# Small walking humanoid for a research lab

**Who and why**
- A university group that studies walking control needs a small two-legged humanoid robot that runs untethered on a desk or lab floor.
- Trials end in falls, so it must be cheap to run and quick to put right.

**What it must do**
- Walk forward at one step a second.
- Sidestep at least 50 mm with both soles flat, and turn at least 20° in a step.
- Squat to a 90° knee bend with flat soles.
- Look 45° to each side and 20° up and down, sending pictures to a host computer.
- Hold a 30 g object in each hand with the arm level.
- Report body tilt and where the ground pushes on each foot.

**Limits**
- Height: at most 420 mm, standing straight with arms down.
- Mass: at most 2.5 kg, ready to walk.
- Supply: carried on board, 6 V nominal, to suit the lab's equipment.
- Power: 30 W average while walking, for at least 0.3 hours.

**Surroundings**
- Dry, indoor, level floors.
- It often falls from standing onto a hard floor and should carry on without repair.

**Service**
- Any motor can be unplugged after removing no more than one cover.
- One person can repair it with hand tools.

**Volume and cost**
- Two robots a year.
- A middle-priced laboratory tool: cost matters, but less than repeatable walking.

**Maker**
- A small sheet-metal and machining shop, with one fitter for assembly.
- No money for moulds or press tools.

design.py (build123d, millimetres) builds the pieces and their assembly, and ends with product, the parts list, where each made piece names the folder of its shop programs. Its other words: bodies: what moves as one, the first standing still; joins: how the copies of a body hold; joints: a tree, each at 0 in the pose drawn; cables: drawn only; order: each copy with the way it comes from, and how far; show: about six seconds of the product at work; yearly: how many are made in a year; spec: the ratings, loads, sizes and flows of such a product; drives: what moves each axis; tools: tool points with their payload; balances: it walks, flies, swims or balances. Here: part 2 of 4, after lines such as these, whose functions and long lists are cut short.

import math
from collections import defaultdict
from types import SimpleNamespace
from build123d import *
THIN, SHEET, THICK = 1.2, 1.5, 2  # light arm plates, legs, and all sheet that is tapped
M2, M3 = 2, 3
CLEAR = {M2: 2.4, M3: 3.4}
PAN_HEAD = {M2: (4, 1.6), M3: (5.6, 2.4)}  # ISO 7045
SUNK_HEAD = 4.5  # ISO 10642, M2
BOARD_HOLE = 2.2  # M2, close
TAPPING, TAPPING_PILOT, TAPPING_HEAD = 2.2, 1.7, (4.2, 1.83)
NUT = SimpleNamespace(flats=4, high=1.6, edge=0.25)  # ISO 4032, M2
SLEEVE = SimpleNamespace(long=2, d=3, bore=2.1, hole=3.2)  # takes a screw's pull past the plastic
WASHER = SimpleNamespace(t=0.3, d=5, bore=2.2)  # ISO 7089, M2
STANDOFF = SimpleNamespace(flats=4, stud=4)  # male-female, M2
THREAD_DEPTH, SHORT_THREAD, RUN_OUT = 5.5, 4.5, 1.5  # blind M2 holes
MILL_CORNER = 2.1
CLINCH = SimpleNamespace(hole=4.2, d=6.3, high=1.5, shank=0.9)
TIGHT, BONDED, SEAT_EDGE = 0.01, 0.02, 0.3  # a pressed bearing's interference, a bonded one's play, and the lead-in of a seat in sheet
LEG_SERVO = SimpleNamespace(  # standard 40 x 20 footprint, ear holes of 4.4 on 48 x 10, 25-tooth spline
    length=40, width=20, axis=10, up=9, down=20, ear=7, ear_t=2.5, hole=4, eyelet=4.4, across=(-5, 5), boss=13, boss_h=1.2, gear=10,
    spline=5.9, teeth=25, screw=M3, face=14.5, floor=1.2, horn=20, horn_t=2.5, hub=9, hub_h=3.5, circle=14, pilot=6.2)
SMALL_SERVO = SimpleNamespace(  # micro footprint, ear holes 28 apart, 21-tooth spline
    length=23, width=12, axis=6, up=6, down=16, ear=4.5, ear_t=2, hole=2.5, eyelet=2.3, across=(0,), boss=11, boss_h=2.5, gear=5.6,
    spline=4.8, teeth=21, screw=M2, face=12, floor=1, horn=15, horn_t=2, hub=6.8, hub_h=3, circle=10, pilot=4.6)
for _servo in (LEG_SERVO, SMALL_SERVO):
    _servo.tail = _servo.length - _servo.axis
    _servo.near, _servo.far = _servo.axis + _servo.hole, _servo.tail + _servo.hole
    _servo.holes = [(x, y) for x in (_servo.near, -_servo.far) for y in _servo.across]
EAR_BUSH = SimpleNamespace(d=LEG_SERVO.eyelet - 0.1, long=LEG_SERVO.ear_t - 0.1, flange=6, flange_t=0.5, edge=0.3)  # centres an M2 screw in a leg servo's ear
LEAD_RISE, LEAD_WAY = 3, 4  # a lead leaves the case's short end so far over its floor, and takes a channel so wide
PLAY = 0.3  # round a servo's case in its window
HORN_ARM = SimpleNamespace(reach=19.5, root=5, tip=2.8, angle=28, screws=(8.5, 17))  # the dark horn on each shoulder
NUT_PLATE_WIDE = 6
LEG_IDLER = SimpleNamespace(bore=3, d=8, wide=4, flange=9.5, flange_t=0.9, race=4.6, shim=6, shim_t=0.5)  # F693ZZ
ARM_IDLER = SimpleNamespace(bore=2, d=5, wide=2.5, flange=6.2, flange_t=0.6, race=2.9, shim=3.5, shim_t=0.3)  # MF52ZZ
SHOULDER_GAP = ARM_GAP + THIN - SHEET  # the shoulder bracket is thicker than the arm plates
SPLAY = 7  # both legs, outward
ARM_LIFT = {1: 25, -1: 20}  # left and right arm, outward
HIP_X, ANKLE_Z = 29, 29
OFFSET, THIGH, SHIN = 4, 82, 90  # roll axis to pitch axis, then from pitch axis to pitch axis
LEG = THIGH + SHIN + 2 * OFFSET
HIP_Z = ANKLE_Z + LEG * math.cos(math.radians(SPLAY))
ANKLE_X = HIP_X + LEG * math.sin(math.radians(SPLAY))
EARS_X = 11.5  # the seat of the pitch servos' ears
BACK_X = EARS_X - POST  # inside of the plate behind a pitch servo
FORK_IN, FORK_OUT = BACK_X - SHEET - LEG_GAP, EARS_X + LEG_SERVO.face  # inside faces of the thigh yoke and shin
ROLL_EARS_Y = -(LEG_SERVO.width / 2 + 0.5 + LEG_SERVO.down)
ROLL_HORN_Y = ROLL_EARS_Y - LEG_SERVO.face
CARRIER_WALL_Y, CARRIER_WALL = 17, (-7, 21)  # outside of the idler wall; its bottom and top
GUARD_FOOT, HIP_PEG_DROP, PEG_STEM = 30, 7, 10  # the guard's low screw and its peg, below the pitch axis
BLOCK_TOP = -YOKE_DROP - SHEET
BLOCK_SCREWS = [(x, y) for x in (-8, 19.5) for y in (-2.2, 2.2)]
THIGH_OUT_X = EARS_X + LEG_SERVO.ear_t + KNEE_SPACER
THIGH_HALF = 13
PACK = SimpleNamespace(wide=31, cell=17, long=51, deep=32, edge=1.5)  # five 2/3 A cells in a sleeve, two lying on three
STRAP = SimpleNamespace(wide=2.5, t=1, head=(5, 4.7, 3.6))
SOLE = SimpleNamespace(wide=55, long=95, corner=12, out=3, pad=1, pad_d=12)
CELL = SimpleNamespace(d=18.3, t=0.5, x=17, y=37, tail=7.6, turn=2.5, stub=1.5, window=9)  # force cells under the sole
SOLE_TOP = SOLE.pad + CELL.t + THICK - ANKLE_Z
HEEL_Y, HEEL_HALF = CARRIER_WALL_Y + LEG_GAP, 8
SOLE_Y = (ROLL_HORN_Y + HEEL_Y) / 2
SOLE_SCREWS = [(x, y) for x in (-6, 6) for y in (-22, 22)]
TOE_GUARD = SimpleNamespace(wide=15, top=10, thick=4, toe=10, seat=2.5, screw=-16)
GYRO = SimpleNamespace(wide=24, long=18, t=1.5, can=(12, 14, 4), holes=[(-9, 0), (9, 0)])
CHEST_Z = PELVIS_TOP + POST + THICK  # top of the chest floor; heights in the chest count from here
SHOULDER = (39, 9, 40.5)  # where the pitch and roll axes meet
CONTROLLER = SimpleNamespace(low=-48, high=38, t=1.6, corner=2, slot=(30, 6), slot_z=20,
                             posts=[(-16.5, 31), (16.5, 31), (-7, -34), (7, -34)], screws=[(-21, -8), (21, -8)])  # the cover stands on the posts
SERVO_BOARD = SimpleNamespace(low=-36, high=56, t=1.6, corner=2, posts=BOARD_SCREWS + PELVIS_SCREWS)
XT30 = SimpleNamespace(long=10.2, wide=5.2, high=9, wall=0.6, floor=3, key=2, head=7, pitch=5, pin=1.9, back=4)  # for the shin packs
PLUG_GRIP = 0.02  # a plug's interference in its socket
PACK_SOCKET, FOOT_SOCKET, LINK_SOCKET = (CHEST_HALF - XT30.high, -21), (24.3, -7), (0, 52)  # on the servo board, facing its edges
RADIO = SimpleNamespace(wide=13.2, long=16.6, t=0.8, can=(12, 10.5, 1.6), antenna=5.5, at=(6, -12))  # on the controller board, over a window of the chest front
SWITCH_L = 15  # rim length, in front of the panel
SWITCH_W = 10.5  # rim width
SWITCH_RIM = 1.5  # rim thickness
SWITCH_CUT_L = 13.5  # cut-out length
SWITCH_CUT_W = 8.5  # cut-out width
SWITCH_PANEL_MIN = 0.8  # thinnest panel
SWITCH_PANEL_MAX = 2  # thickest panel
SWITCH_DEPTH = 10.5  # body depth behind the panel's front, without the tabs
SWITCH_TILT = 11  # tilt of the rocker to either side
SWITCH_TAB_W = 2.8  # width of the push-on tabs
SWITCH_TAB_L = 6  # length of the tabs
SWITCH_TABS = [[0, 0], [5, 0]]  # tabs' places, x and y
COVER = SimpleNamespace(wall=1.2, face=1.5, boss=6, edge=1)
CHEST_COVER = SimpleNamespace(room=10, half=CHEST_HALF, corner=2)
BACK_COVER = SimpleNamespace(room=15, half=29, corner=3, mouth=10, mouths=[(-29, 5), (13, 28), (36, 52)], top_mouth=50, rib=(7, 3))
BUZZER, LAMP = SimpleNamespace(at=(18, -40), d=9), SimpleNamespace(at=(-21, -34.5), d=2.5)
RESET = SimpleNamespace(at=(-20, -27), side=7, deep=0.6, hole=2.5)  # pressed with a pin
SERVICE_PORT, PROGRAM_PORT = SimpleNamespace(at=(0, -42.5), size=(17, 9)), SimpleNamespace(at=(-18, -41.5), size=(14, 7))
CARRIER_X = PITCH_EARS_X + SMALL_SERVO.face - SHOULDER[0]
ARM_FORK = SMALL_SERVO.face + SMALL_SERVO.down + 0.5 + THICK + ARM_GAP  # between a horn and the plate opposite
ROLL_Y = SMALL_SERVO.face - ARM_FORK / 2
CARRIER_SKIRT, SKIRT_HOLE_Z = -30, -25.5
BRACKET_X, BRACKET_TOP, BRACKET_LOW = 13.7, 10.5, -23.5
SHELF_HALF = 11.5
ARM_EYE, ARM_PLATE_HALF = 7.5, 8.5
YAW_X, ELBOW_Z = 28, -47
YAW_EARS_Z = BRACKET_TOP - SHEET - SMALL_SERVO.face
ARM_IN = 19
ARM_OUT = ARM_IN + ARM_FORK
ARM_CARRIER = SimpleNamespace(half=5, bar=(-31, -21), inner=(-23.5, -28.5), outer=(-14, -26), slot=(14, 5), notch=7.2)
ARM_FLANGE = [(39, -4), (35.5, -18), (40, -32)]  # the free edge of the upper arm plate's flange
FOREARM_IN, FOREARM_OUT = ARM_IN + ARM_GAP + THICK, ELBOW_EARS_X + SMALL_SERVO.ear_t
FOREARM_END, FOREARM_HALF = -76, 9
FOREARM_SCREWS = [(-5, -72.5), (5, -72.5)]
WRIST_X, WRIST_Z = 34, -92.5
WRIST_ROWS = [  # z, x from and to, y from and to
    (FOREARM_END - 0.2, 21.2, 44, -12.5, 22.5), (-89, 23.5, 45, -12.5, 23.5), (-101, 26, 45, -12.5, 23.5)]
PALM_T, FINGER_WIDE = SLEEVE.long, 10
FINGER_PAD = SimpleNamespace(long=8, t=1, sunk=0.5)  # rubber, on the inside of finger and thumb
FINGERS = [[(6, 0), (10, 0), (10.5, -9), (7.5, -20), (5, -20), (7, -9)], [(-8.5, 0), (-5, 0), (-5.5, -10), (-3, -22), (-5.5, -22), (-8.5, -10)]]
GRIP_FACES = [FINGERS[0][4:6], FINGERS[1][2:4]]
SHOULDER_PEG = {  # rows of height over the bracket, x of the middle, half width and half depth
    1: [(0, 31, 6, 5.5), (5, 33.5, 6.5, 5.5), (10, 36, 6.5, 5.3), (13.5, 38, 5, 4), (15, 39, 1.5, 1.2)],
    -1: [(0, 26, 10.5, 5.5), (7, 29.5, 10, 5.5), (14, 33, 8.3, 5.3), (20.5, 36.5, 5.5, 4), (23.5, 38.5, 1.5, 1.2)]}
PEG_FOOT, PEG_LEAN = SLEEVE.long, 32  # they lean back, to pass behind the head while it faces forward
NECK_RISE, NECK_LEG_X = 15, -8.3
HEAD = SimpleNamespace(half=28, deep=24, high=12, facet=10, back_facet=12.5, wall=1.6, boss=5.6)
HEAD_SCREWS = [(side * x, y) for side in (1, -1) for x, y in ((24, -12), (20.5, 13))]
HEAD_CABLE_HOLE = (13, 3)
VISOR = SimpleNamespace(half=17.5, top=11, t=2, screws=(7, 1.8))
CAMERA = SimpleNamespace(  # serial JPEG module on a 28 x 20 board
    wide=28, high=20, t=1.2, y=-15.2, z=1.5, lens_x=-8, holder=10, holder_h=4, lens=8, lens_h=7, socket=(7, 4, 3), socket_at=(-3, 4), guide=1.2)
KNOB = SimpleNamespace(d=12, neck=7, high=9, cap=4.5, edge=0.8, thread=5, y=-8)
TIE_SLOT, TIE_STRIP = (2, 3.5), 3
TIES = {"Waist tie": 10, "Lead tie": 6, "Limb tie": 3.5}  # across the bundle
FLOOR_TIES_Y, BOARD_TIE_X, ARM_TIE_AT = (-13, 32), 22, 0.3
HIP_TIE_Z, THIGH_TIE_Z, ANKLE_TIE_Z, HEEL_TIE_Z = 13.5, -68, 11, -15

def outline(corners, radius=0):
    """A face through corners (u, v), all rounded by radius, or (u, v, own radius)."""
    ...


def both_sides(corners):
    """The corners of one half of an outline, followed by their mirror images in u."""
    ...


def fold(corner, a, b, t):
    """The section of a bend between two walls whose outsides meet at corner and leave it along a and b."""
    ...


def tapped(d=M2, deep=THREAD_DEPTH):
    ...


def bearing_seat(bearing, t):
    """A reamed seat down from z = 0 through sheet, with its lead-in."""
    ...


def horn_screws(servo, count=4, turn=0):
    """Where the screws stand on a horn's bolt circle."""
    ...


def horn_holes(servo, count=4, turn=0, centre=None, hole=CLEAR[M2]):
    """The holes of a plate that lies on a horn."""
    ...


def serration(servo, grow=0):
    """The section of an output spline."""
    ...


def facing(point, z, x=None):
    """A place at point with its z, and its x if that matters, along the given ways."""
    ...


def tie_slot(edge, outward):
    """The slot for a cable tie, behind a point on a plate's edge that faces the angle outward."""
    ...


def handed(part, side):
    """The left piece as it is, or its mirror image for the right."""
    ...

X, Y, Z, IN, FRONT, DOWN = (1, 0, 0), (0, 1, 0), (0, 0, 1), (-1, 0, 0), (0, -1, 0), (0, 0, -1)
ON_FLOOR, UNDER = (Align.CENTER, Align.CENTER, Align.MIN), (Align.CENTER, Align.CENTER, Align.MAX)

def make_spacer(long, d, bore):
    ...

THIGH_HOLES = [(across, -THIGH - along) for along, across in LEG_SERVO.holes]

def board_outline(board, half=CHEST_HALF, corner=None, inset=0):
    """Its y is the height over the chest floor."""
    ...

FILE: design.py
def make_servo_board():
    with BuildPart() as bare:
        with BuildSketch():
            add(board_outline(SERVO_BOARD))
            with Locations(*SERVO_BOARD.posts):
                Circle(BOARD_HOLE / 2, mode=Mode.SUBTRACT)
            for side in (1, -1):
                add(tie_slot((side * BOARD_TIE_X, SERVO_BOARD.high), 90), mode=Mode.SUBTRACT)
                with Locations((side * (PACK_SOCKET[0] - XT30.back), PACK_SOCKET[1])):
                    with GridLocations(0, XT30.pitch, 1, 2):
                        Circle(XT30.pin / 2, mode=Mode.SUBTRACT)
        extrude(amount=SERVO_BOARD.t)
    return bare.part


def cover_tray(cover, board):
    """A tray that stands on a board's posts, with its rim clear of the board, whose face is z = 0. A blow goes through the posts into the frame."""
    top = cover.room + SLEEVE.long
    with BuildPart() as tray:
        with BuildSketch(Plane.XY.offset(top)):
            add(board_outline(board, cover.half, cover.corner))
        extrude(amount=PLAY - top)
        chamfer(tray.faces().sort_by(Axis.Z)[-1].edges(), COVER.edge)
        extrude(board_outline(board, cover.half, cover.corner, COVER.wall), amount=top - COVER.face, dir=Z, mode=Mode.SUBTRACT)
        with Locations(*[(x, y, top) for x, y in board.posts]):
            Cylinder(COVER.boss / 2, SLEEVE.long, align=UNDER)
            Hole(SLEEVE.hole / 2)
    return tray.part


def make_chest_cover():
    """The dark panel of the chest, with openings for the service and programming plugs, the buzzer, the lamp and the reset button."""
    top, (wide, high) = CHEST_COVER.room + SLEEVE.long, SERVICE_PORT.size
    with BuildPart() as cover:
        add(cover_tray(CHEST_COVER, CONTROLLER))
        with BuildSketch():
            with Locations(Vector(SERVICE_PORT.at) - (0, high / 2)):  # open below, for finger and thumb
                RectangleRounded(wide, 2 * high, 1)
            with Locations(PROGRAM_PORT.at):
                RectangleRounded(*PROGRAM_PORT.size, 1)
            for opening in (BUZZER, LAMP):
                with Locations(opening.at):
                    Circle(opening.d / 2)
            with Locations(RESET.at):
                Circle(RESET.hole / 2)
        extrude(amount=top, mode=Mode.SUBTRACT)
        with BuildSketch(Plane.XY.offset(top)):
            with Locations(RESET.at):
                RectangleRounded(RESET.side, RESET.side, 0.8)
        extrude(amount=-RESET.deep, mode=Mode.SUBTRACT)
    return cover.part


def make_back_cover():
    """Takes a backward fall in place of the plugs. Its mouths are open at the rim, so it lifts off the leads."""
    back, board, (rib_x, rib_h) = BACK_COVER, SERVO_BOARD, BACK_COVER.rib
    with BuildPart() as cover:
        add(cover_tray(back, board))
        with Locations(*[(side * rib_x, (board.low + board.high) / 2, back.room + SLEEVE.long - COVER.face) for side in (1, -1)]):
            Box(COVER.wall, board.high - board.low - COVER.wall, rib_h, align=UNDER)
        for low, high in back.mouths:
            with BuildSketch(Plane.YZ):
                with Locations(((low + high) / 2, 0)):
                    RectangleRounded(high - low, 2 * back.mouth, 2)
            extrude(amount=back.half, both=True, mode=Mode.SUBTRACT)
        with BuildSketch(Plane.XZ.offset(-board.high)):
            RectangleRounded(back.top_mouth, 2 * back.mouth, 2)
        extrude(amount=COVER.wall, mode=Mode.SUBTRACT)
    return cover.part


# Arm

HORN_ARM_SCREWS = [(r * math.sin(math.radians(HORN_ARM.angle)), -r * math.cos(math.radians(HORN_ARM.angle))) for r in HORN_ARM.screws]


def make_shoulder_carrier(side=1):
    """Sits on the shoulder pitch horn; the roll servo's ears lie behind its tabs, and the idler screws into its back wall."""
    servo, t, web, edge, eye = SMALL_SERVO, THICK, CARRIER_X, SMALL_SERVO.width / 2, 5.5
    front, back = ROLL_Y - servo.ear_t - t, ARM_FORK / 2 - SHOULDER_GAP
    tabs = [(CARRIER_SKIRT, -servo.tail - PLAY), (servo.axis + PLAY, servo.near + 2.6)]
    (a, b), (c, d) = tabs
    with BuildPart() as carrier:
        with BuildSketch(Plane.YZ.offset(web)):
            add(outline([(front + 2 * t, a), (2, a, 2), (7, -12, 3), (7, -eye, 1), (back - 2 * t, -eye), (back - 2 * t, eye), (7, eye, 1), (4, d, 2), (front + 2 * t, d)]))
            add(horn_holes(servo, 2, 90), mode=Mode.SUBTRACT)
        extrude(amount=t)
        for z0, z1 in tabs:
            extrude(fold((web, front, (z0 + z1) / 2), X, Y, t), amount=(z1 - z0) / 2, both=True)
        with BuildSketch(Plane.XZ.offset(-front)):
            for z0, z1 in tabs:
                add(outline([(web + 2 * t, z0), (edge, z0, 1.5), (edge, z1, 1.5), (web + 2 * t, z1)]))
            with Locations(*[(0, along) for along, _ in servo.holes]):
                Circle(M2 / 2, mode=Mode.SUBTRACT)
            with Locations((0, SKIRT_HOLE_Z)):
                Circle(1.5, mode=Mode.SUBTRACT)
        extrude(amount=-t)
        extrude(fold((web, back, 0), X, FRONT, t), amount=eye, both=True)
        with BuildSketch(Plane.XZ.offset(-back)):
            add(outline([(web + 2 * t, -eye), (0, -eye), (0, eye), (web + 2 * t, eye)]))
            Circle(eye)
            Circle(M2 / 2, mode=Mode.SUBTRACT)
        extrude(amount=t)
    return handed(carrier.part, side)


def make_shoulder_bracket(side=1):
    """The angular plates on the roll horn and idler; the upper arm hangs from the shelf on top."""
    t, half, web, shelf = SHEET, ARM_FORK / 2, BRACKET_X + SHEET, SHELF_HALF
    edge, top, low, slot = web - 2 * t, BRACKET_TOP, BRACKET_LOW, shelf + t
    cheek = outline([(edge, top), (-6, top - 1.5, 3), (-10, 3.5, 3), (-10, -3, 3), (0.5, low + 2.5, 2), (edge, low)])
    with BuildPart() as bracket:
        with BuildSketch(Plane.YZ.offset(BRACKET_X)):
            add(outline(both_sides([(shelf, top - 2 * t), (shelf, top - 3 * t, 0.6), (slot, top - 3 * t, 0.6), (slot, top), (half - t, top), (half - t, low)])))
            with Locations((0, -10)):
                SlotOverall(18, 12, rotation=90, mode=Mode.SUBTRACT)
        extrude(amount=t)
        for way in (1, -1):
            extrude(fold((web, way * (half + t), (top + low) / 2), IN, (0, -way, 0), t), amount=(top - low) / 2, both=True)
        with BuildSketch(Plane.XZ.offset(half)):
            add(cheek)
            Circle(SMALL_SERVO.hub / 2 + 0.2, mode=Mode.SUBTRACT)
            with Locations(*HORN_ARM_SCREWS):
                Circle(CLEAR[M2] / 2, mode=Mode.SUBTRACT)
        extrude(amount=t)
        with BuildSketch(Plane.XZ.offset(-half)):
            add(cheek)
        extrude(amount=-t)
        with Locations(facing((0, half + t, 0), Y)):
            add(bearing_seat(ARM_IDLER, t), mode=Mode.SUBTRACT)
        extrude(fold((BRACKET_X, 0, top), X, DOWN, t), amount=shelf, both=True)
        with BuildSketch(Plane.XY.offset(top)):
            add(outline([(BRACKET_X + 2 * t, -shelf), (YAW_X + ARM_EYE, -shelf, ARM_EYE), (YAW_X + ARM_EYE, shelf, ARM_EYE), (BRACKET_X + 2 * t, shelf)]))
            with Locations((YAW_X, 0)):
                add(horn_holes(SMALL_SERVO, 2, 90), mode=Mode.SUBTRACT)
        extrude(amount=-t)
    return handed(bracket.part, side)


def make_nut_plate():
    """Takes both screws of an arm horn inside the shoulder bracket, where no spanner reaches."""
    near, far = HORN_ARM.screws
    with BuildPart() as plate:
        with BuildSketch():
            SlotCenterPoint((-(near + far) / 2, 0), (-near, 0), NUT_PLATE_WIDE)
            with Locations((-near, 0), (-far, 0)):
                Circle(M2 / 2, mode=Mode.SUBTRACT)
        extrude(amount=-THICK)
    return plate.part


def make_shoulder_peg(side=1):
    """A bumper on the shoulder, upright when the arm stands out. The yaw horn's screws hold its foot."""
    screws = [(YAW_X + x, y) for x, y in horn_screws(SMALL_SERVO, 2, 90)]
    with BuildPart() as peg:
        for z, x, wide, deep in SHOULDER_PEG[side]:
            with BuildSketch(Plane.XY.offset(z)):
                with Locations((x, z * math.tan(math.radians(PEG_LEAN)))):
                    Ellipse(wide, deep)
        loft()
        with BuildSketch():
            with Locations((YAW_X, 0)):
                SlotOverall(SMALL_SERVO.circle + 6, 7, rotation=90)
        extrude(amount=PEG_FOOT)
        with Locations(*[(x, y, PEG_FOOT) for x, y in screws]):
            Cylinder(SMALL_SERVO.pilot / 2, 30, align=ON_FLOOR, mode=Mode.SUBTRACT)
            Hole(SLEEVE.hole / 2)
        with Locations((YAW_X, 0)):  # over the centre screw
            Cylinder(PAN_HEAD[M2][0] / 2 + 0.1, 0.6, align=ON_FLOOR, mode=Mode.SUBTRACT)
    return handed(peg.part, side)


def make_upper_arm_carrier(side=1):
    """Cradles the arm's yaw servo by its ears, and carries both upper arm plates. The servo slides in from the front, its lead into the notch."""
    servo, block, top = SMALL_SERVO, ARM_CARRIER, YAW_EARS_Z
    (low, bar), near, far = block.bar, YAW_X - servo.axis - PLAY, YAW_X + servo.tail + PLAY
    with BuildPart() as carrier:
        with BuildSketch(Plane.XZ):
            add(outline([(near - 4.4, top), (near - 4.4, top - 12.5), (ARM_IN, top - 15.5, 4), (ARM_IN, low), (ARM_OUT, low), (ARM_OUT, top),
                         (far, top), (far, bar, MILL_CORNER), (near, bar, MILL_CORNER), (near, top)]))
            with Locations(((ARM_IN + ARM_OUT) / 2, (low + bar) / 2)):
                SlotOverall(*block.slot, mode=Mode.SUBTRACT)
        extrude(amount=block.half, both=True)
        with Locations((near, -block.half, top - servo.down + LEAD_RISE)):
            Box(3 * LEAD_WAY, 2 * block.notch, LEAD_WAY, mode=Mode.SUBTRACT)
        with Locations(*[(YAW_X - along, 0, top) for along, _ in servo.holes]):
            add(tapped(), mode=Mode.SUBTRACT)
        with Locations(*[facing((ARM_IN, 0, z), IN) for z in block.inner], facing((ARM_OUT, 0, block.outer[1]), X)):
            add(tapped(deep=SHORT_THREAD), mode=Mode.SUBTRACT)
        with Locations(facing((ARM_OUT, 0, block.outer[0]), X)):
            Hole(M2 / 2, ARM_OUT - far)
    return handed(carrier.part, side)


def make_upper_arm_inner_plate():
    half, top = 6.5, ARM_CARRIER.inner[0] + 3.5
    with BuildPart() as plate:
        with BuildSketch(Plane.YZ):
            add(outline(both_sides([(half, ELBOW_Z), (half, top - 6, 3), (4, top, 2)])))
            with Locations((0, ELBOW_Z)):
                Circle(half)
            with Locations(*[(0, z) for z in ARM_CARRIER.inner]):
                Circle(CLEAR[M2] / 2, mode=Mode.SUBTRACT)
        extrude(amount=-THIN)
        with Locations(facing((-THIN, 0, ELBOW_Z), IN)):
            add(bearing_seat(ARM_IDLER, THIN), mode=Mode.SUBTRACT)
    return plate.part


def arm_tie_edge():
    """The point on the upper arm plate's flange where the leads are tied, and the way that the edge faces there."""
    high, low = Vector(ARM_FLANGE[1]), Vector(ARM_FLANGE[2])
    return high + (low - high) * ARM_TIE_AT, (low - high).cross(Vector(Z)).normalized()


def make_upper_arm_plate(side=1):
    """Runs down to the elbow horn; its front flange shields the yaw servo."""
    t, half, web, high, low = THIN, ARM_PLATE_HALF, ARM_OUT + THIN, ARM_FLANGE[0][1], ARM_FLANGE[-1][1]
    edge, outward = arm_tie_edge()
    with BuildPart() as plate:
        with BuildSketch(Plane.YZ.offset(ARM_OUT)):
            add(outline([(half, ELBOW_Z), (half, high, 3), (4, 5, 2), (-4, 5, 2), (2 * t - half, high + 2), (2 * t - half, low - 2), (-half, low - 7, 2), (-half, ELBOW_Z)]))
            with Locations((0, ELBOW_Z)):
                Circle(half)
                add(horn_holes(SMALL_SERVO, 2, 90), mode=Mode.SUBTRACT)
            with Locations(*[(0, z) for z in ARM_CARRIER.outer]):
                Circle(CLEAR[M2] / 2, mode=Mode.SUBTRACT)
        extrude(amount=t)
        extrude(fold((web, -half, (high + low) / 2), IN, Y, t), amount=(high - low) / 2, both=True)
        with BuildSketch(Plane.XZ.offset(half)):
            add(outline([(web - 2 * t, high), *[(x, z, 2) for x, z in ARM_FLANGE], (web - 2 * t, low)]))
            add(tie_slot(edge, math.degrees(math.atan2(outward.Y, outward.X))), mode=Mode.SUBTRACT)
        extrude(amount=-t)
    return handed(plate.part, side)


def make_forearm_inner_plate():
    half = 6
    with BuildPart() as plate:
        with BuildSketch(Plane.YZ):
            add(outline(both_sides([(half, ELBOW_Z), (FOREARM_HALF, FOREARM_END + 8, 3), (FOREARM_HALF, FOREARM_END, 1.5)])))
            with Locations((0, ELBOW_Z)):
                Circle(half)
                Circle(M2 / 2, mode=Mode.SUBTRACT)
            with Locations(*FOREARM_SCREWS):
                Circle(CLEAR[M2] / 2, mode=Mode.SUBTRACT)
        extrude(amount=-THICK)
    return plate.part


def make_forearm_outer_plate():
    servo = SMALL_SERVO
    with BuildPart() as plate:
        with BuildSketch(Plane.YZ):
            add(outline(both_sides([(4, ELBOW_Z + servo.near + 3, 2), (FOREARM_HALF, ELBOW_Z + 7, 2), (FOREARM_HALF, FOREARM_END, 1.5)])))
            with Locations((0, ELBOW_Z + servo.axis - servo.length / 2)):
                Rectangle(servo.width + 2 * PLAY, servo.length + 2 * PLAY, mode=Mode.SUBTRACT)
            with Locations(*[(0, ELBOW_Z + along) for along, _ in servo.holes]):
                Circle(M2 / 2, mode=Mode.SUBTRACT)
            with Locations(*FOREARM_SCREWS):
                Circle(CLEAR[M2] / 2, mode=Mode.SUBTRACT)
        extrude(amount=THICK)
    return plate.part


def make_wrist_housing(side=1):
    """The pale, tapered end of the forearm. The wrist servo slides in with its lead from the open inner side."""
    servo, top, (rim, _, _, front, back) = SMALL_SERVO, ELBOW_Z - SMALL_SERVO.tail - SMALL_SERVO.ear - 0.7, WRIST_ROWS[0]
    from_inside, across = (Align.MAX, Align.CENTER, Align.MIN), 2 * servo.width
    with BuildPart() as housing:
        for z, x0, x1, y0, y1 in WRIST_ROWS:
            with BuildSketch(Plane.XY.offset(z)):
                with Locations(((x0 + x1) / 2, (y0 + y1) / 2)):
                    RectangleRounded(x1 - x0, y1 - y0, 3)
        loft(ruled=True)
        with BuildSketch(Plane.YZ.offset(FOREARM_IN + 0.01)):  # the neck between the forearm plates
            add(outline([(-FOREARM_HALF, top), (FOREARM_HALF, top), (back - 1.5, FOREARM_END + 2), (back - 1.5, rim), (-FOREARM_HALF, rim)]))
        extrude(amount=FOREARM_OUT - FOREARM_IN - 0.01)
        with Locations((WRIST_X + servo.width / 2 + PLAY, servo.length / 2 - servo.axis, WRIST_Z)):
            Box(across, servo.length + 2 * PLAY, servo.down + PLAY, align=from_inside, mode=Mode.SUBTRACT)
            with Locations((0, 0, -servo.face)):
                Box(across, servo.length + 2 * servo.ear + 2 * PLAY, servo.face, align=from_inside, mode=Mode.SUBTRACT)
        with BuildSketch(Plane.YZ.offset(WRIST_X + LEAD_WAY / 2 + PLAY)):  # the lead turns up in this channel
            low = WRIST_Z + servo.down - LEAD_RISE - LEAD_WAY / 2
            add(outline([(0, rim), (0, low), (front + 1.5, low, 2), (front + 1.5, rim)]))
        extrude(amount=-across, mode=Mode.SUBTRACT)
        with Locations(*[facing((WRIST_X, -along, WRIST_Z), DOWN) for along, _ in servo.holes]):
            Hole(TAPPING_PILOT / 2, 5.5)
        with Locations(*[facing((FOREARM_OUT, y, z), X) for y, z in FOREARM_SCREWS]):
            Hole(TAPPING_PILOT / 2)
    return handed(housing.part, side)


def finger_seats():
    """The middle of each finger pad's seat, and the way that it faces."""
    for (x0, z0), (x1, z1) in GRIP_FACES:
        way = Vector(z0 - z1, 0, x1 - x0).normalized()
        yield Vector(x0 + x1, 0, z0 + z1) / 2 - way * FINGER_PAD.sunk, tuple(way)


def make_finger_pad():
    with BuildPart() as pad:
        with BuildSketch():
            RectangleRounded(FINGER_WIDE, FINGER_PAD.long, 1)
        extrude(amount=FINGER_PAD.t)
    return pad.part


def make_hand():
    """A palm on the wrist horn, with a finger and a thumb that don't move: a load is wedged between their rubber pads. The horn's face is z = 0."""
    with BuildPart() as hand:
        with BuildSketch():
            with Locations(((FINGERS[0][1][0] + FINGERS[1][0][0]) / 2, 0)):
                RectangleRounded(FINGERS[0][1][0] - FINGERS[1][0][0], 2 * ARM_EYE + 1, 2)
            add(horn_holes(SMALL_SERVO, 2, 90, hole=SLEEVE.hole), mode=Mode.SUBTRACT)
        extrude(amount=-PALM_T)
        with BuildSketch(Plane.XZ):
            for finger in FINGERS:
                add(outline([(x, z, 1 if z else 0) for x, z in finger]))
        extrude(amount=FINGER_WIDE / 2, both=True)
        with Locations(*[facing(point, way, Y) for point, way in finger_seats()]):
            Box(FINGER_WIDE, FINGER_PAD.long + PLAY, FINGER_PAD.t, align=ON_FLOOR, mode=Mode.SUBTRACT)
    return hand.part


# Neck and head

TILT_EARS_X = NECK_LEG_X + SMALL_SERVO.face


def make_neck_bracket():
    """From the pan horn, at z = 0, up to the tilt horn."""
    t, outside = THICK, NECK_LEG_X - THICK
    with BuildPart() as bracket:
        with BuildSketch():
            add(outline([(outside + 2 * t, -ARM_EYE), (9.5, -ARM_EYE, 4), (9.5, ARM_EYE, 4), (outside + 2 * t, ARM_EYE)]))
            add(horn_holes(SMALL_SERVO, 2, 90), mode=Mode.SUBTRACT)
        extrude(amount=t)
        extrude(fold((outside, 0, 0), X, Z, t), amount=ARM_EYE, both=True)
        with BuildSketch(Plane.YZ.offset(outside)):
            add(outline(both_sides([(ARM_EYE, 2 * t), (ARM_EYE, NECK_RISE)])))
            with Locations((0, NECK_RISE)):
                Circle(ARM_EYE)
                add(horn_holes(SMALL_SERVO, 2, 90), mode=Mode.SUBTRACT)
        extrude(amount=t)
    return bracket.part


def head_plan(inset=0):
    half, deep, front, back = HEAD.half - inset, HEAD.deep - inset, HEAD.facet - 0.6 * inset, HEAD.back_facet - 0.6 * inset
    return outline(both_sides([(half - front, -deep), (half, front - deep), (half, deep - back), (half - back, deep)]), 3 - inset)


def make_head_shell():
    """A faceted hood, open below and cut away behind so that it can tilt."""
    servo, head, camera = SMALL_SERVO, HEAD, CAMERA
    inside, ledge, brow = head.half - head.wall, camera.z - camera.high / 2, head.wall / 2 - head.deep
    with BuildPart() as shell:
        with BuildSketch():
            add(head_plan())
            add(head_plan(head.wall), mode=Mode.SUBTRACT)
        extrude(amount=head.high, both=True)
        with Locations(*[(x, y, head.high) for x, y in HEAD_SCREWS]):
            Cylinder(3, head.boss, align=UNDER)
        with BuildSketch(Plane.XY.offset(-servo.width / 2 + 1)):  # seats of the tilt servo's ears
            add(outline([(TILT_EARS_X, -servo.axis - PLAY), (TILT_EARS_X, -13.5), (inside + 0.5, -13.5), (inside + 0.5, -11), (11, -11), (11, -servo.axis - PLAY)]))
            add(outline([(TILT_EARS_X, servo.tail + PLAY), (11, servo.tail + PLAY), (11, head.deep - 1), (TILT_EARS_X, head.deep - 1)]))
        extrude(amount=servo.width - 2)
        with BuildSketch(Plane.XZ.offset(head.deep)):  # for the visor's screws
            SlotCenterPoint((0, sum(VISOR.screws) / 2), (0, VISOR.screws[0]), 5)
        extrude(amount=-7.5)
        with BuildSketch(Plane.XY.offset(ledge - head.wall)):  # guides for the camera's board
            for side in (1, -1):
                near, far, back = side * (camera.wide / 2 - camera.guide / 2), side * (camera.wide / 2 + head.wall), camera.y + camera.t + PLAY + camera.guide
                add(outline([(near, brow), (far, brow), (far, back), (near, back)]))
        extrude(amount=camera.high)
        with Locations((0, camera.y, ledge)):
            Box(camera.wide + PLAY, camera.t + PLAY, camera.high, align=(Align.CENTER, Align.MIN, Align.MIN), mode=Mode.SUBTRACT)
        with Locations(facing((camera.lens_x, -head.deep, camera.z), FRONT)):
            Hole(camera.lens / 2, head.wall)
        with Locations(*[facing((0, -head.deep, z), FRONT) for z in VISOR.screws]):
            Hole(TAPPING_PILOT / 2, 6)
        with Locations(*[facing((TILT_EARS_X, -along, 0), IN) for along, _ in servo.holes]):
            Hole(TAPPING_PILOT / 2, 8)
        with Locations(*[(x, y, head.high) for x, y in HEAD_SCREWS]):
            Hole(TAPPING_PILOT / 2, head.boss)
        with BuildSketch(Plane.YZ):
            Polygon((4, -head.high), (head.deep, -head.high), (head.deep, -5), align=None)
        extrude(amount=head.half, both=True, mode=Mode.SUBTRACT)
        with BuildSketch(Plane.YZ.offset(-head.half)):  # for the horn and the screwdriver
            Circle(servo.horn / 2 + 0.5)
            with Locations((-servo.near / 2, 0)):
                SlotCenterToCenter(servo.near, 5)
            with Locations((servo.far, 0)):
                Circle(2.5)
        extrude(amount=head.back_facet + 2, mode=Mode.SUBTRACT)
    return shell.part


def make_head_plate():
    with BuildPart() as plate:
        with BuildSketch():
            add(head_plan())
            with Locations(*HEAD_SCREWS):
                Circle(CLEAR[M2] / 2, mode=Mode.SUBTRACT)
            with Locations((0, KNOB.y)):
                Circle(CLEAR[M3] / 2, mode=Mode.SUBTRACT)
            with Locations(HEAD_CABLE_HOLE):
                SlotOverall(14, 8, rotation=90, mode=Mode.SUBTRACT)
        extrude(amount=THIN)
    return plate.part


def make_visor():
    """A smoked window over the camera."""
    centre = VISOR.half - VISOR.top
    with BuildPart() as visor:
        with BuildSketch():
            with Locations((0, centre)):
                Circle(VISOR.half)
                Rectangle(2 * VISOR.half, VISOR.half, align=(Align.CENTER, Align.MIN), mode=Mode.SUBTRACT)
            add(outline(both_sides([(VISOR.half, centre), (VISOR.half, VISOR.top, 1)])))
            with Locations(*[(0, z) for z in VISOR.screws]):
                Circle(CLEAR[M2] / 2, mode=Mode.SUBTRACT)
        extrude(amount=VISOR.t)
    return visor.part


def make_head_knob():
    """The knob on the crown. It is no handle: the neck servos don't carry the robot."""
    with BuildPart() as knob:
        Cylinder(KNOB.neck / 2, KNOB.high, align=ON_FLOOR)
        with Locations((0, 0, KNOB.high)):
            Cylinder(KNOB.d / 2, KNOB.cap, align=UNDER)
        chamfer(knob.edges().filter_by(GeomType.CIRCLE).group_by(SortBy.RADIUS)[-1], KNOB.edge)
        with Locations(facing((0, 0, 0), DOWN)):
            add(tapped(M3, KNOB.thread), mode=Mode.SUBTRACT)
    return knob.part


# Bought parts

def make_servo_case(servo):
    middle = servo.axis - servo.length / 2
    with BuildPart() as case:
        with BuildSketch(Plane.XY.offset(-servo.down)):
            with Locations((middle, 0)):
                RectangleRounded(servo.length, servo.width, servo.width / 20)
        extrude(amount=servo.down + servo.up)
        for z in (-2, 4.5 - servo.down):  # seams of lid and floor
            with BuildSketch(Plane.XY.offset(z)):
                with Locations((middle, 0)):
                    Rectangle(servo.length + 1, servo.width + 1)
                    Rectangle(servo.length - 0.5, servo.width - 0.5, mode=Mode.SUBTRACT)
            extrude(amount=0.25, mode=Mode.SUBTRACT)
        with BuildSketch() as ears:
            with Locations((middle, 0)):
                Rectangle(servo.length + 2 * servo.ear, servo.width)
            chamfer(ears.vertices(), 2)
            with Locations(*servo.holes):
                Circle(servo.eyelet / 2, mode=Mode.SUBTRACT)
        extrude(amount=servo.ear_t)
        with BuildSketch(Plane.XY.offset(servo.up)):
            Circle(servo.boss / 2)
            with Locations((-servo.boss / 2 - 1, 0)):
                Circle(servo.gear / 2)
        extrude(amount=servo.boss_h)
        with Locations((0, 0, servo.up - 4)):
            Cylinder(servo.spline / 2 + 0.03, 4 + servo.boss_h, align=ON_FLOOR, mode=Mode.SUBTRACT)
    return case.part


def make_servo_output(servo):
    top = servo.face - servo.floor
    with BuildPart() as output:
        with Locations((0, 0, servo.up - 3.95)):
            Cylinder(servo.spline / 2, 3.95 + servo.boss_h, align=ON_FLOOR)
        with BuildSketch(Plane.XY.offset(top)):
            add(serration(servo))
        extrude(amount=servo.up + servo.boss_h - top)
        with Locations((0, 0, top)):
            Hole(servo.screw / 2, 5.5)
    return output.part


def make_disc_horn(servo, count):
    """In its servo's coordinates."""
    with BuildPart() as horn:
        with Locations((0, 0, servo.face)):
            Cylinder(servo.horn / 2, servo.horn_t, align=UNDER)
            Cylinder(servo.hub / 2, servo.hub_h, align=UNDER)
            Hole(servo.screw / 2 + 0.1)
        with Locations(*horn_screws(servo, count, 90)):
            Hole(M2 / 2)
        with BuildSketch(Plane.XY.offset(servo.face - servo.floor)):
            add(serration(servo, 0.01))
        extrude(amount=-servo.hub_h, mode=Mode.SUBTRACT)
    return horn.part


def make_arm_horn():
    """Its hub reaches through the shoulder bracket. The arm points along -x, like the servo's long end."""
    servo, arm = SMALL_SERVO, HORN_ARM
    seat = servo.face + SHEET
    with BuildPart() as horn:
        with BuildSketch(Plane.XY.offset(seat)):
            Circle(arm.root)
            with Locations((-arm.reach, 0)):
                Circle(arm.tip)
            Polygon((0, arm.root), (-arm.reach, arm.tip), (-arm.reach, -arm.tip), (0, -arm.root), align=None)
            with Locations(*[(-r, 0) for r in arm.screws]):
                Circle(BOARD_HOLE / 2, mode=Mode.SUBTRACT)
        extrude(amount=servo.horn_t)
        with Locations((0, 0, seat)):
            Cylinder(servo.hub / 2, SHEET + servo.hub_h, align=UNDER)
            Hole(BOARD_HOLE / 2)
        with BuildSketch(Plane.XY.offset(servo.face - servo.floor)):
            add(serration(servo, 0.01))
        extrude(amount=-servo.hub_h, mode=Mode.SUBTRACT)
    return horn.part


def make_inner_ring(bearing):
    """A bearing's flange, or its upper face, lies on z = 0."""
    with BuildPart() as ring:
        with Locations((0, 0, bearing.flange_t)):
            Cylinder(bearing.race / 2, bearing.wide, align=UNDER)
        Hole(bearing.bore / 2)
    return ring.part


def make_outer_ring(bearing):
    """With its balls and shields."""
    with BuildPart() as ring:
        with Locations((0, 0, bearing.flange_t)):
            Cylinder(bearing.d / 2, bearing.wide, align=UNDER)
            if bearing.flange_t:
                Cylinder(bearing.flange / 2, bearing.flange_t, align=UNDER)
        Hole(bearing.race / 2 + 0.03)
        with Locations((0, 0, bearing.flange_t), (0, 0, bearing.flange_t - bearing.wide)):
            Cylinder(bearing.shim / 2 + 0.3, 0.5, mode=Mode.SUBTRACT)
    return ring.part


def make_shim(bearing):
    return make_spacer(bearing.shim_t, bearing.shim, bearing.bore + 0.05)


def make_screw(d, long, head=None):
    """ISO 7045 pan head, or a tapping screw with its own head size."""
    across, high = head or PAN_HEAD[d]
    with BuildPart() as screw:
        Cylinder(across / 2, high, align=ON_FLOOR)
        fillet(screw.edges().filter_by(GeomType.CIRCLE).sort_by(Axis.Z)[-1], high / 2)
        Cylinder(d / 2, long, align=UNDER)
        with Locations((0, 0, high)):
            with PolarLocations(0, 2, angular_range=180):
                Box(across / 2, d / 5, high, mode=Mode.SUBTRACT)
    return screw.part


def make_sunk_screw(long):
    """ISO 10642, M2."""
    with BuildPart() as screw:
        Cone(M2 / 2, SUNK_HEAD / 2, (SUNK_HEAD - M2) / 2, align=UNDER)
        Cylinder(M2 / 2, long, align=UNDER)
        with BuildSketch():
            RegularPolygon(0.65, 6, major_radius=False)
        extrude(amount=-0.8, mode=Mode.SUBTRACT)
    return screw.part


def make_nut():
    corner = NUT.flats / math.sqrt(3)
    with BuildPart() as nut:
        with BuildSketch():
            RegularPolygon(corner, 6)
        extrude(amount=NUT.high)
        with BuildSketch(Plane.XZ):
            Polygon((M2 / 2, 0), (NUT.flats / 2, 0), (corner + 0.01, NUT.edge), (corner + 0.01, NUT.high - NUT.edge), (NUT.flats / 2, NUT.high), (M2 / 2, NUT.high), align=None)
        revolve(axis=Axis.Z, mode=Mode.INTERSECT)
    return nut.part


def make_standoff(long):
    with BuildPart() as standoff:
        with BuildSketch():
            RegularPolygon(STANDOFF.flats / 2, 6, major_radius=False, rotation=30)
        extrude(amount=long)
        Cylinder(M2 / 2, STANDOFF.stud, align=UNDER)
        with Locations((0, 0, long)):
            Hole(M2 / 2, standoff_thread(long))
    return standoff.part


def standoff_thread(long):
    return min(long - 1, THREAD_DEPTH)


def make_clinch_nut():
    with BuildPart() as nut:
        Cylinder(CLINCH.d / 2, CLINCH.high, align=ON_FLOOR)
        Cylinder(CLINCH.hole / 2, CLINCH.shank, align=UNDER)
        Hole(M3 / 2)
    return nut.part


def make_battery_pack():
    """It lies on z = 0, with its cells along y."""
    r = PACK.cell / 2
    with BuildPart() as pack:
        with BuildSketch(Plane.XZ):
            add(outline(both_sides([(PACK.long / 2 - r, r), (r, PACK.deep - r)])))
            offset(amount=r)
        extrude(amount=PACK.wide / 2, both=True)
        fillet(pack.faces().filter_by(Axis.Y).edges(), PACK.edge)
    return pack.part


def make_pack_strap():
    """A cable tie, drawn tight round a pack and the wall that it lies on."""
    with BuildPart() as strap:
        with BuildSketch(Plane.YZ):
            for grow, mode in ((STRAP.t, Mode.ADD), (0, Mode.SUBTRACT)):
                add(outline(both_sides([(PACK.wide / 2 + grow, -THICK - grow, grow), (PACK.wide / 2 + grow, PACK.deep + grow, PACK.edge + grow)])), mode=mode)
        extrude(amount=STRAP.wide / 2, both=True)
        with Locations((0, 0, PACK.deep)):
            Box(STRAP.head[1], STRAP.head[0], STRAP.head[2], align=ON_FLOOR)
    return strap.part


def make_lead_tie(bundle, t=THICK):
    """A cable tie round a bundle of leads and the strip of plate beside it. The plate lies on z = 0, and its edge is the y axis; drawn for the thickest."""
    with BuildPart() as tie:
        with BuildSketch(Plane.XZ):
            for grow, mode in ((STRAP.t, Mode.ADD), (0, Mode.SUBTRACT)):
                bend = 0.4 * bundle + grow
                add(outline([(-TIE_STRIP - grow, -grow, grow), (bundle + grow, -grow, bend), (bundle + grow, bundle + grow, bend),
                             (0.3 * bundle - grow / 2, bundle + grow, 0.5 + grow), (-grow / 2, t + grow), (-TIE_STRIP - grow, t + grow, grow)]), mode=mode)
        extrude(amount=STRAP.wide / 2, both=True)
        with Locations((-TIE_STRIP, 0, t + STRAP.t / 2)):
            Box(*STRAP.head, align=ON_FLOOR)
    return tie.part


def make_force_cell():
    """A force-sensing film under z = 0. Its tail runs along x, and turns up through the sole."""
    turn, t = CELL.y - CELL.turn, CELL.t
    with BuildPart() as cell:
        Cylinder(CELL.d / 2, t, align=UNDER)
        with BuildSketch(Plane.XZ):
            add(outline([(0, 0), (turn, 0, 1.5), (turn, THICK + CELL.stub), (turn + t, THICK + CELL.stub), (turn + t, -t, 1.5 + t), (0, -t)]))
        extrude(amount=CELL.tail / 2, both=True)
    return cell.part


def make_inertial_module():
    with BuildPart() as module:
        with BuildSketch():
            RectangleRounded(GYRO.wide, GYRO.long, 2)
            with Locations(*GYRO.holes):
                Circle(BOARD_HOLE / 2, mode=Mode.SUBTRACT)
        extrude(amount=GYRO.t)
        with Locations((0, 0, GYRO.t)):
            Box(*GYRO.can, align=ON_FLOOR)
    return module.part


def make_camera():
    """The front of its board is z = 0."""
    with BuildPart() as camera:
        Box(CAMERA.wide, CAMERA.high, CAMERA.t, align=UNDER)
        with Locations((CAMERA.lens_x, 0)):
            Box(CAMERA.holder, CAMERA.holder, CAMERA.holder_h, align=ON_FLOOR)
            Cylinder(CAMERA.lens / 2, CAMERA.lens_h, align=ON_FLOOR)
        with Locations((*CAMERA.socket_at, -CAMERA.t)):
            Box(*CAMERA.socket, align=UNDER)
    return camera.part


def make_radio_module():
    """Its lower end, past the can, is the antenna."""
    with BuildPart() as module:
        Box(RADIO.wide, RADIO.long, RADIO.t, align=ON_FLOOR)
        with Locations((0, RADIO.antenna / 2, RADIO.t)):
            Box(*RADIO.can, align=ON_FLOOR)
    return module.part


def make_socket(kind):
    """Its floor is z = 0; a slot in one wall keys the plug. Its pins are left out."""
    with BuildPart() as socket:
        Box(kind.long, kind.wide, kind.high, align=ON_FLOOR)
        with Locations((0, 0, kind.floor)):
            Box(kind.long - 2 * kind.wall, kind.wide - 2 * kind.wall, kind.high, align=ON_FLOOR, mode=Mode.SUBTRACT)
            Box(kind.key, kind.wide, kind.high, align=(Align.CENTER, Align.MIN, Align.MIN), mode=Mode.SUBTRACT)
    return socket.part


def make_plug(kind):
    """As it sits in its socket."""
    with BuildPart() as plug:
        with Locations((0, 0, kind.floor)):
            Box(kind.long - 2 * kind.wall + PLUG_GRIP, kind.wide - 2 * kind.wall + PLUG_GRIP, kind.high - kind.floor, align=ON_FLOOR)
            chamfer(plug.faces().sort_by(Axis.Z)[0].edges(), SEAT_EDGE)
        with Locations((0, 0, kind.high)):
            Box(kind.long, kind.wide, kind.head, align=ON_FLOOR)
            Box(kind.key - PLAY, kind.wide / 2, kind.high / 2, align=(Align.CENTER, Align.MIN, Align.MAX))
    return plug.part


def make_switch_housing():
    with BuildPart() as housing:
        with Locations((0, 0, SWITCH_RIM / 2)):
            Box(SWITCH_L, SWITCH_W, SWITCH_RIM)
        fillet(housing.edges().filter_by(Axis.Z), 1)
        chamfer(housing.faces().sort_by(Axis.Z)[-1].edges(), 0.5)
        with Locations((0, 0, -SWITCH_DEPTH / 2)):
            Box(SWITCH_CUT_L - 0.3, SWITCH_CUT_W - 0.3, SWITCH_DEPTH)
        with BuildSketch(Plane.XZ):  # snap wedges at both ends; their slopes take every panel thickness
            end = SWITCH_CUT_L / 2 - 0.2
            Polygon((end, -SWITCH_PANEL_MIN), (end + 0.75, -SWITCH_PANEL_MAX - 0.4), (end, -SWITCH_DEPTH * 0.65), align=None)
            mirror(about=Plane.YZ)
        extrude(amount=SWITCH_CUT_W * 0.22, both=True)
        with Locations((0, 0, -2.5 - SWITCH_L / 10)):  # well for the rocker
            Box(SWITCH_CUT_L - 2.3, SWITCH_CUT_W - 1.7, SWITCH_L, align=(Align.CENTER, Align.CENTER, Align.MIN), mode=Mode.SUBTRACT)
        with Locations(Location((0, 0, SWITCH_RIM / 2), (90, 0, 0))):
            Cylinder(0.65, SWITCH_CUT_W - 0.8, mode=Mode.SUBTRACT)  # the rocker's pivots snap in here
        with Locations(*[(x, y, -SWITCH_DEPTH - SWITCH_TAB_L / 2) for x, y in SWITCH_TABS]):
            Box(0.8, SWITCH_TAB_W, SWITCH_TAB_L)
        with Locations(*[Location((x, y, -SWITCH_DEPTH - SWITCH_TAB_L * 0.6), (0, 90, 0)) for x, y in SWITCH_TABS]):
            Cylinder(SWITCH_TAB_W / 7, 2, mode=Mode.SUBTRACT)
    return housing.part

def make_switch_rocker():
    r, slope = SWITCH_CUT_L / 2 - 1.3, math.tan(math.radians(SWITCH_TILT))
    top = SWITCH_RIM / 2 + 0.3  # height of the V's bottom above the pivot
    with BuildPart() as level:
        with BuildSketch(Plane.XZ):
            Circle(r)
            Polygon((0, top), (r, top + r * slope), (r, -2), (-r, -2), (-r, top + r * slope), align=None, mode=Mode.INTERSECT)
        extrude(amount=SWITCH_CUT_W / 2 - 1, both=True)
        with Locations(Location((0, 0, 0), (90, 0, 0))):
            Cylinder(0.6, SWITCH_CUT_W - 0.9)
        with BuildSketch(Plane(Location((0.55 * r, 0, top + 0.55 * r * slope), (0, -SWITCH_TILT, 0)))):
            Rectangle(r * 0.4, 0.6)  # I: on
        extrude(amount=-0.2, mode=Mode.SUBTRACT)
        with BuildSketch(Plane(Location((-0.55 * r, 0, top + 0.55 * r * slope), (0, SWITCH_TILT, 0)))):
            Circle(r * 0.2)  # O: off
            Circle(r * 0.2 - 0.5, mode=Mode.SUBTRACT)
        extrude(amount=-0.2, mode=Mode.SUBTRACT)
    with BuildPart() as rocker:
        with Locations(Location((0, 0, SWITCH_RIM / 2), (0, -SWITCH_TILT, 0))):
            add(level.part)
    return rocker.part


# Putting it together

places, bodies, servos, anchors = defaultdict(list), defaultdict(list), {}, {}
joins, joints, drives, tools, order = [], [], [], [], []
SIDES = {1: "Left", -1: "Right"}
ORIGIN = (0, 0, 0)
RATING = {  # lasting torque (a third of stall) and stall torque in N m, and degrees a second, at 6 V
    "Strong": {"rated": 0.9, "peak": 2.7, "speed": 270},
    "Leg": {"rated": 0.4, "peak": 1.1, "speed": 300}, "Small": {"rated": 0.12, "peak": 0.35, "speed": 350}}


def locked(size, kind="Screw"):
    """Walking shakes the frame, so every machine screw goes in with low-strength thread lock."""
    return f"{kind} {size}, thread lock"


def standoff(long):
    return f"Standoff M2x{long}"


def against(way):
    return tuple(-v for v in way)


class Link:
    """The coordinates of a body. Sizes are those of the left side; on the right, all is mirrored."""

    def __init__(self, body, place=Location(), side=1):
        self.body, self.place, self.side = body, place, side

    def at(self, point=ORIGIN, z=Z, x=None, body=None):
        return Link(body or self.body, self.place * facing(point, z, x), self.side)

    def way(self, way):
        x, y, z = (Location(ORIGIN, self.place.orientation) * Pos(way)).position
        return [round(v, 6) for v in (self.side * x, y, z)]

    def point(self, point=ORIGIN):
        x, y, z = (self.place * Pos(point)).position
        return [round(v, 6) for v in (self.side * x, y, z)]

    def put(self, name, point=ORIGIN, z=Z, x=None):
        """Places a copy of the piece, and gives its name."""
        seat = self.at(point, z, x)
        places[name].append(facing(seat.point(), seat.way(Z), seat.way(X)))
        bodies[self.body].append(f"{name}-{len(places[name])}")
        return bodies[self.body][-1]


class Bench:
    """The steps that build one group, or the robot itself."""

    def __init__(self, name=None):
        self.name, self.steps = name, [] if name else order

    def done(self):
        order.append({"group": self.name, "steps": self.steps})
        return "@" + self.name

    def bring(self, copies, link=None, way=Z, travel=60):
        self.steps.append({"put": copies, **({"from": link.way(way), "travel": travel} if self.steps and link else {})})

    def fit(self, link, name, point=ORIGIN, z=Z, x=None, way=None, travel=60):
        copy = link.put(name, point, z, x)
        self.bring([copy], link, way or z, travel)
        return copy

    def row(self, link, name, points, z, way=None, travel=25):
        """Screws, posts or spacers side by side; z points to a screw's head."""
        copies = [link.put(name, point, z) for point in points]
        self.bring(copies, link, way or z, travel)
        return copies

    def bolt(self, link, screw, points, z, grip):
        """Screws through a stack of that thickness, and their nuts."""
        self.row(link, screw, points, z)
        self.row(link, "Nut", [Vector(point) - Vector(z) * grip for point in points], against(z), travel=3)

    def press(self, link, name, point, z, into):
        joins.append([self.fit(link, name, point, z, travel=10), into, "press"])  # clinched: the sheet flows into the nut's groove

    def servo(self, kind, seat, horn, way=Z):
        """Puts a servo on its seat; the output belongs to the body of its horn. The strong servo has the leg servo's case."""
        pair, size = [seat.put(f"{kind} servo case"), horn.put(f"{kind} servo output")], "Small" if kind == "Small" else "Leg"
        self.bring(pair, seat, way)
        return SimpleNamespace(kind=kind, size=size, pair=pair, seat=seat, horn=horn, sizes=LEG_SERVO if size == "Leg" else SMALL_SERVO)

    def ears(self, servo, screw, below=False):
        height, z = (0, DOWN) if below else (servo.sizes.ear_t, Z)
        spots = [Vector(x, y, height) for x, y in servo.sizes.holes]
        if servo.size == "Leg":
            self.row(servo.seat, "Ear bush", spots, z, travel=8)
            spots = [spot + Vector(z) * EAR_BUSH.flange_t for spot in spots]
        self.row(servo.seat, screw, spots, z, travel=12)

    def horn(self, servo):
        self.fit(servo.horn, f"{servo.size} horn", travel=30)

    def horn_screws(self, servo, screw, over, which=None):
        """Through a plate of that thickness into the horn."""
        spots = horn_screws(servo.sizes, 4 if servo.size == "Leg" else 2, 90)
        self.row(servo.horn, screw, [(x, y, servo.sizes.face + over) for x, y in spots[which or slice(None)]], Z, travel=14)

    def sleeves(self, servo, under=0):
        """For the horn screws of a plastic piece that lies so far over the horn."""
        self.row(servo.horn, "Sleeve", [(x, y, servo.sizes.face + under) for x, y in horn_screws(servo.sizes, 2, 90)], Z, travel=14)

    def centre_screw(self, servo, screw=None, over=0):
        self.row(servo.horn, screw or (locked("M3x5") if servo.size == "Leg" else locked("M2x4")), [(0, 0, servo.sizes.face + over)], Z)

    def washered(self, link, screw, point, z):
        """A screw with its washer threaded on beforehand."""
        bench, seat = Bench(f"screw and washer {len(places['Washer']) + 1}"), link.at(point, z)
        bench.fit(seat, screw, (0, 0, WASHER.t))
        bench.fit(seat, "Washer", way=DOWN, travel=10)
        self.bring([bench.done()], seat, Z, 12)

    def idler(self, size, link, point, way, plate, pivot, screw, spacer=None, along=False):
        """A flanged bearing and its shim are threaded on their screw, which clamps the inner ring to the body pivot. The outer ring slips into its seat
        in plate with retaining compound, so nothing is pressed into a free leg of a fork. With along, the plate is threaded on too."""
        bearing, seat = LEG_IDLER if size == "Leg" else ARM_IDLER, link.at(point, way)
        shaft, (name, gap) = seat.at(body=pivot), spacer or (f"{size} idler shim", bearing.shim_t)
        bench = Bench(f"idler between {link.body} and {pivot}")
        bench.fit(shaft, screw, (0, 0, bearing.flange_t))
        rings = [seat.put(f"{size} idler outer ring"), shaft.put(f"{size} idler inner ring")]
        for copies in (rings, *[[plate]] * along):
            bench.bring(copies, seat, DOWN, 20)
        bench.fit(shaft, name, (0, 0, bearing.flange_t - bearing.wide - gap), way=DOWN, travel=20)
        self.bring([bench.done()], seat, Z, 20)
        joins.append([rings[0], plate, "glue"])

    def cover(self, face, name, cover, board, screw):
        """On the long standoffs that hold the board."""
        self.fit(face, name)
        self.row(face, "Sleeve", [(x, y, cover.room) for x, y in board.posts], Z)
        self.row(face, screw, [(x, y, cover.room + SLEEVE.long) for x, y in board.posts], Z)

    def tie(self, link, name, *held):
        strap = link.put(name)
        self.steps.append({"put": [strap], "in_place": "tied"})
        joins.extend([strap, copy, "tie"] for copy in held)

    def anchor(self, anchor, link, name, plate):
        """A tie for leads; link lies on the plate's edge, with x outward."""
        self.tie(link, name, plate)
        anchors[anchor, link.side] = link.at((TIES[name] / 2, 0, TIES[name] / 2))


def axis(name, servo, on, moves, way, span, pose=0):
    """A driven hinge about a servo's shaft. way is in the coordinates of on; span counts from the straight stance.
    It is the joint's own range: the controller must keep leg from leg, and shoulder peg from head."""
    x, y, z = (on.side * v for v in on.way(way))
    joints.append({"name": name, "type": "hinge", "on": on.body, "moves": moves.body, "at": servo.seat.point(), "axis": [x, y, z], "range": [end - pose for end in span]})
    drives.append({"joint": name, "by": servo.pair, **RATING[servo.kind]})
    servos[name] = servo


def build_module(link, kind, pitch_body, roll_body, roll_clock):
    """Two crossed servos in a carrier: the same for hip and ankle."""
    bench, servo = Bench(link.body), LEG_SERVO
    carrier = bench.fit(link, f"{SIDES[link.side]} servo carrier")
    bench.press(link, "Clinch nut", (BACK_X, 0, OFFSET), X, carrier)
    bench.press(link, "Clinch nut", (0, CARRIER_WALL_Y - SHEET, 0), FRONT, carrier)
    seat = link.at((0, ROLL_EARS_Y, 0), FRONT, DOWN)
    roll = bench.servo(kind, seat, link.at((0, ROLL_EARS_Y, 0), FRONT, roll_clock, roll_body))
    bench.ears(roll, locked("M2x8"))
    bench.row(seat, "Nut", [(x, y, -SHEET) for x, y in servo.holes], DOWN, travel=4)
    feet = [(across, OFFSET - along) for along, across in servo.holes]
    bench.row(link, "Post", [(BACK_X, y, z) for y, z in feet], X, travel=40)
    bench.row(link, locked("M2x6"), [(BACK_X - SHEET, y, z) for y, z in feet], IN)
    seat = link.at((EARS_X, 0, OFFSET), X, DOWN)
    pitch = bench.servo(kind, seat, seat.at(body=pitch_body))
    bench.ears(pitch, locked("M2x6"))
    bench.horn(pitch)
    bench.horn(roll)
    return bench.done(), carrier, pitch, roll


def build_thigh(thigh, shin):
    bench, servo = Bench(thigh.body), LEG_SERVO
    bench.fit(thigh, "Thigh block")
    yoke = bench.fit(thigh, "Thigh yoke")
    bench.press(thigh, "Clinch nut", (FORK_OUT, 0, -GUARD_FOOT), IN, yoke)
    bench.row(thigh, locked("M2x5"), [(x, y, BLOCK_TOP + SHEET) for x, y in BLOCK_SCREWS], Z)
    plate = bench.fit(thigh, "Thigh inner plate", (BACK_X, 0, 0), way=IN)
    bench.press(thigh, "Clinch nut", (BACK_X, 0, -THIGH), X, plate)
    bench.row(thigh, "Post", [(BACK_X, y, z) for y, z in THIGH_HOLES if z < -THIGH], X, travel=40)
    bench.row(thigh, locked("M2x6"), [(BACK_X - SHEET, y, z) for y, z in THIGH_HOLES], IN)
    seat = thigh.at((EARS_X, 0, -THIGH), X, DOWN)
    knee = bench.servo("Strong", seat, seat.at(body=shin.body))
    bench.row(thigh, "Knee spacer", [(EARS_X + servo.ear_t, y, z) for y, z in THIGH_HOLES], X)
    outer = bench.fit(thigh, "Thigh outer plate", (THIGH_OUT_X, 0, 0), way=X)
    bench.row(thigh, locked("M2x16"), [(THIGH_OUT_X + SHEET, y, z) for y, z in THIGH_HOLES], X)
    bench.horn(knee)
    bench.anchor("inner thigh", thigh.at((BACK_X, -THIGH_HALF, THIGH_TIE_Z), IN, FRONT), "Limb tie", plate)
    bench.anchor("outer thigh", thigh.at((THIGH_OUT_X, -THIGH_HALF, THIGH_TIE_Z), X, FRONT), "Lead tie", outer)
    return bench.done(), yoke, knee


def build_foot(foot):
    bench, under = Bench(foot.body), foot.at((SOLE.out, SOLE_Y, SOLE_TOP - THICK))
    yoke = bench.fit(foot, f"{SIDES[foot.side]} foot yoke")
    bench.press(foot, "Clinch nut", (0, ROLL_HORN_Y, TOE_GUARD.screw), Y, yoke)
    sole = bench.fit(under, "Sole", (0, 0, THICK), way=DOWN)
    bench.bolt(foot, locked("M2x6", "Sunk screw"), [(x, SOLE_Y + y, SOLE_TOP - THICK) for x, y in SOLE_SCREWS], DOWN, THICK + SHEET)
    spots = [under.at((x * CELL.x, y * CELL.y, 0), Z, (0, -y, 0)) for x in (1, -1) for y in (1, -1)]
    cells, pads = [spot.put("Force cell") for spot in spots], [spot.put("Sole pad", (0, 0, -CELL.t - SOLE.pad)) for spot in spots]
    bench.bring(cells, foot, DOWN, 10)
    bench.bring(pads, foot, DOWN, 10)
    joins.extend(join for cell, pad in zip(cells, pads) for join in ([cell, sole, "glue"], [pad, cell, "glue"]))
    bench.anchor("heel", foot.at((-HEEL_HALF, HEEL_Y, HEEL_TIE_Z), Y, IN), "Limb tie", yoke)
    return bench.done(), yoke


def leg_links(side):
    name = SIDES[side].lower()
    yoke = Link(f"{name} hip yoke", Pos(HIP_X, 0, HIP_Z), side)
    leg = Link(f"{name} hip", yoke.place * Rot(0, -SPLAY, 0), side)
    return SimpleNamespace(
        yoke=yoke, leg=leg, hip=leg.at(ORIGIN, DOWN, X), thigh=leg.at((0, 0, -OFFSET), body=f"{name} thigh"),
        shin=leg.at((0, 0, -OFFSET - THIGH), body=f"{name} shin"), ankle=leg.at((0, 0, -LEG), body=f"{name} ankle"),
        foot=Link(f"{name} foot", Pos(ANKLE_X, 0, ANKLE_Z), side))


def arm_links(side):
    name, (x, y, z) = SIDES[side].lower(), SHOULDER
    shoulder = Link(f"{name} shoulder", Pos(x, y, CHEST_Z + z), side)
    bracket = Link(f"{name} shoulder bracket", shoulder.place * Rot(0, -ARM_LIFT[side], 0), side)
    return SimpleNamespace(shoulder=shoulder, bracket=bracket, upper=bracket.at(body=f"{name} upper arm"), fore=bracket.at(body=f"{name} forearm"),
                           hand=bracket.at((WRIST_X, 0, WRIST_Z - SMALL_SERVO.face), body=f"{name} hand"))


def slant(degrees):
    """Straight down, turned outward about y."""
    return (math.sin(math.radians(degrees)), 0, -math.cos(math.radians(degrees)))
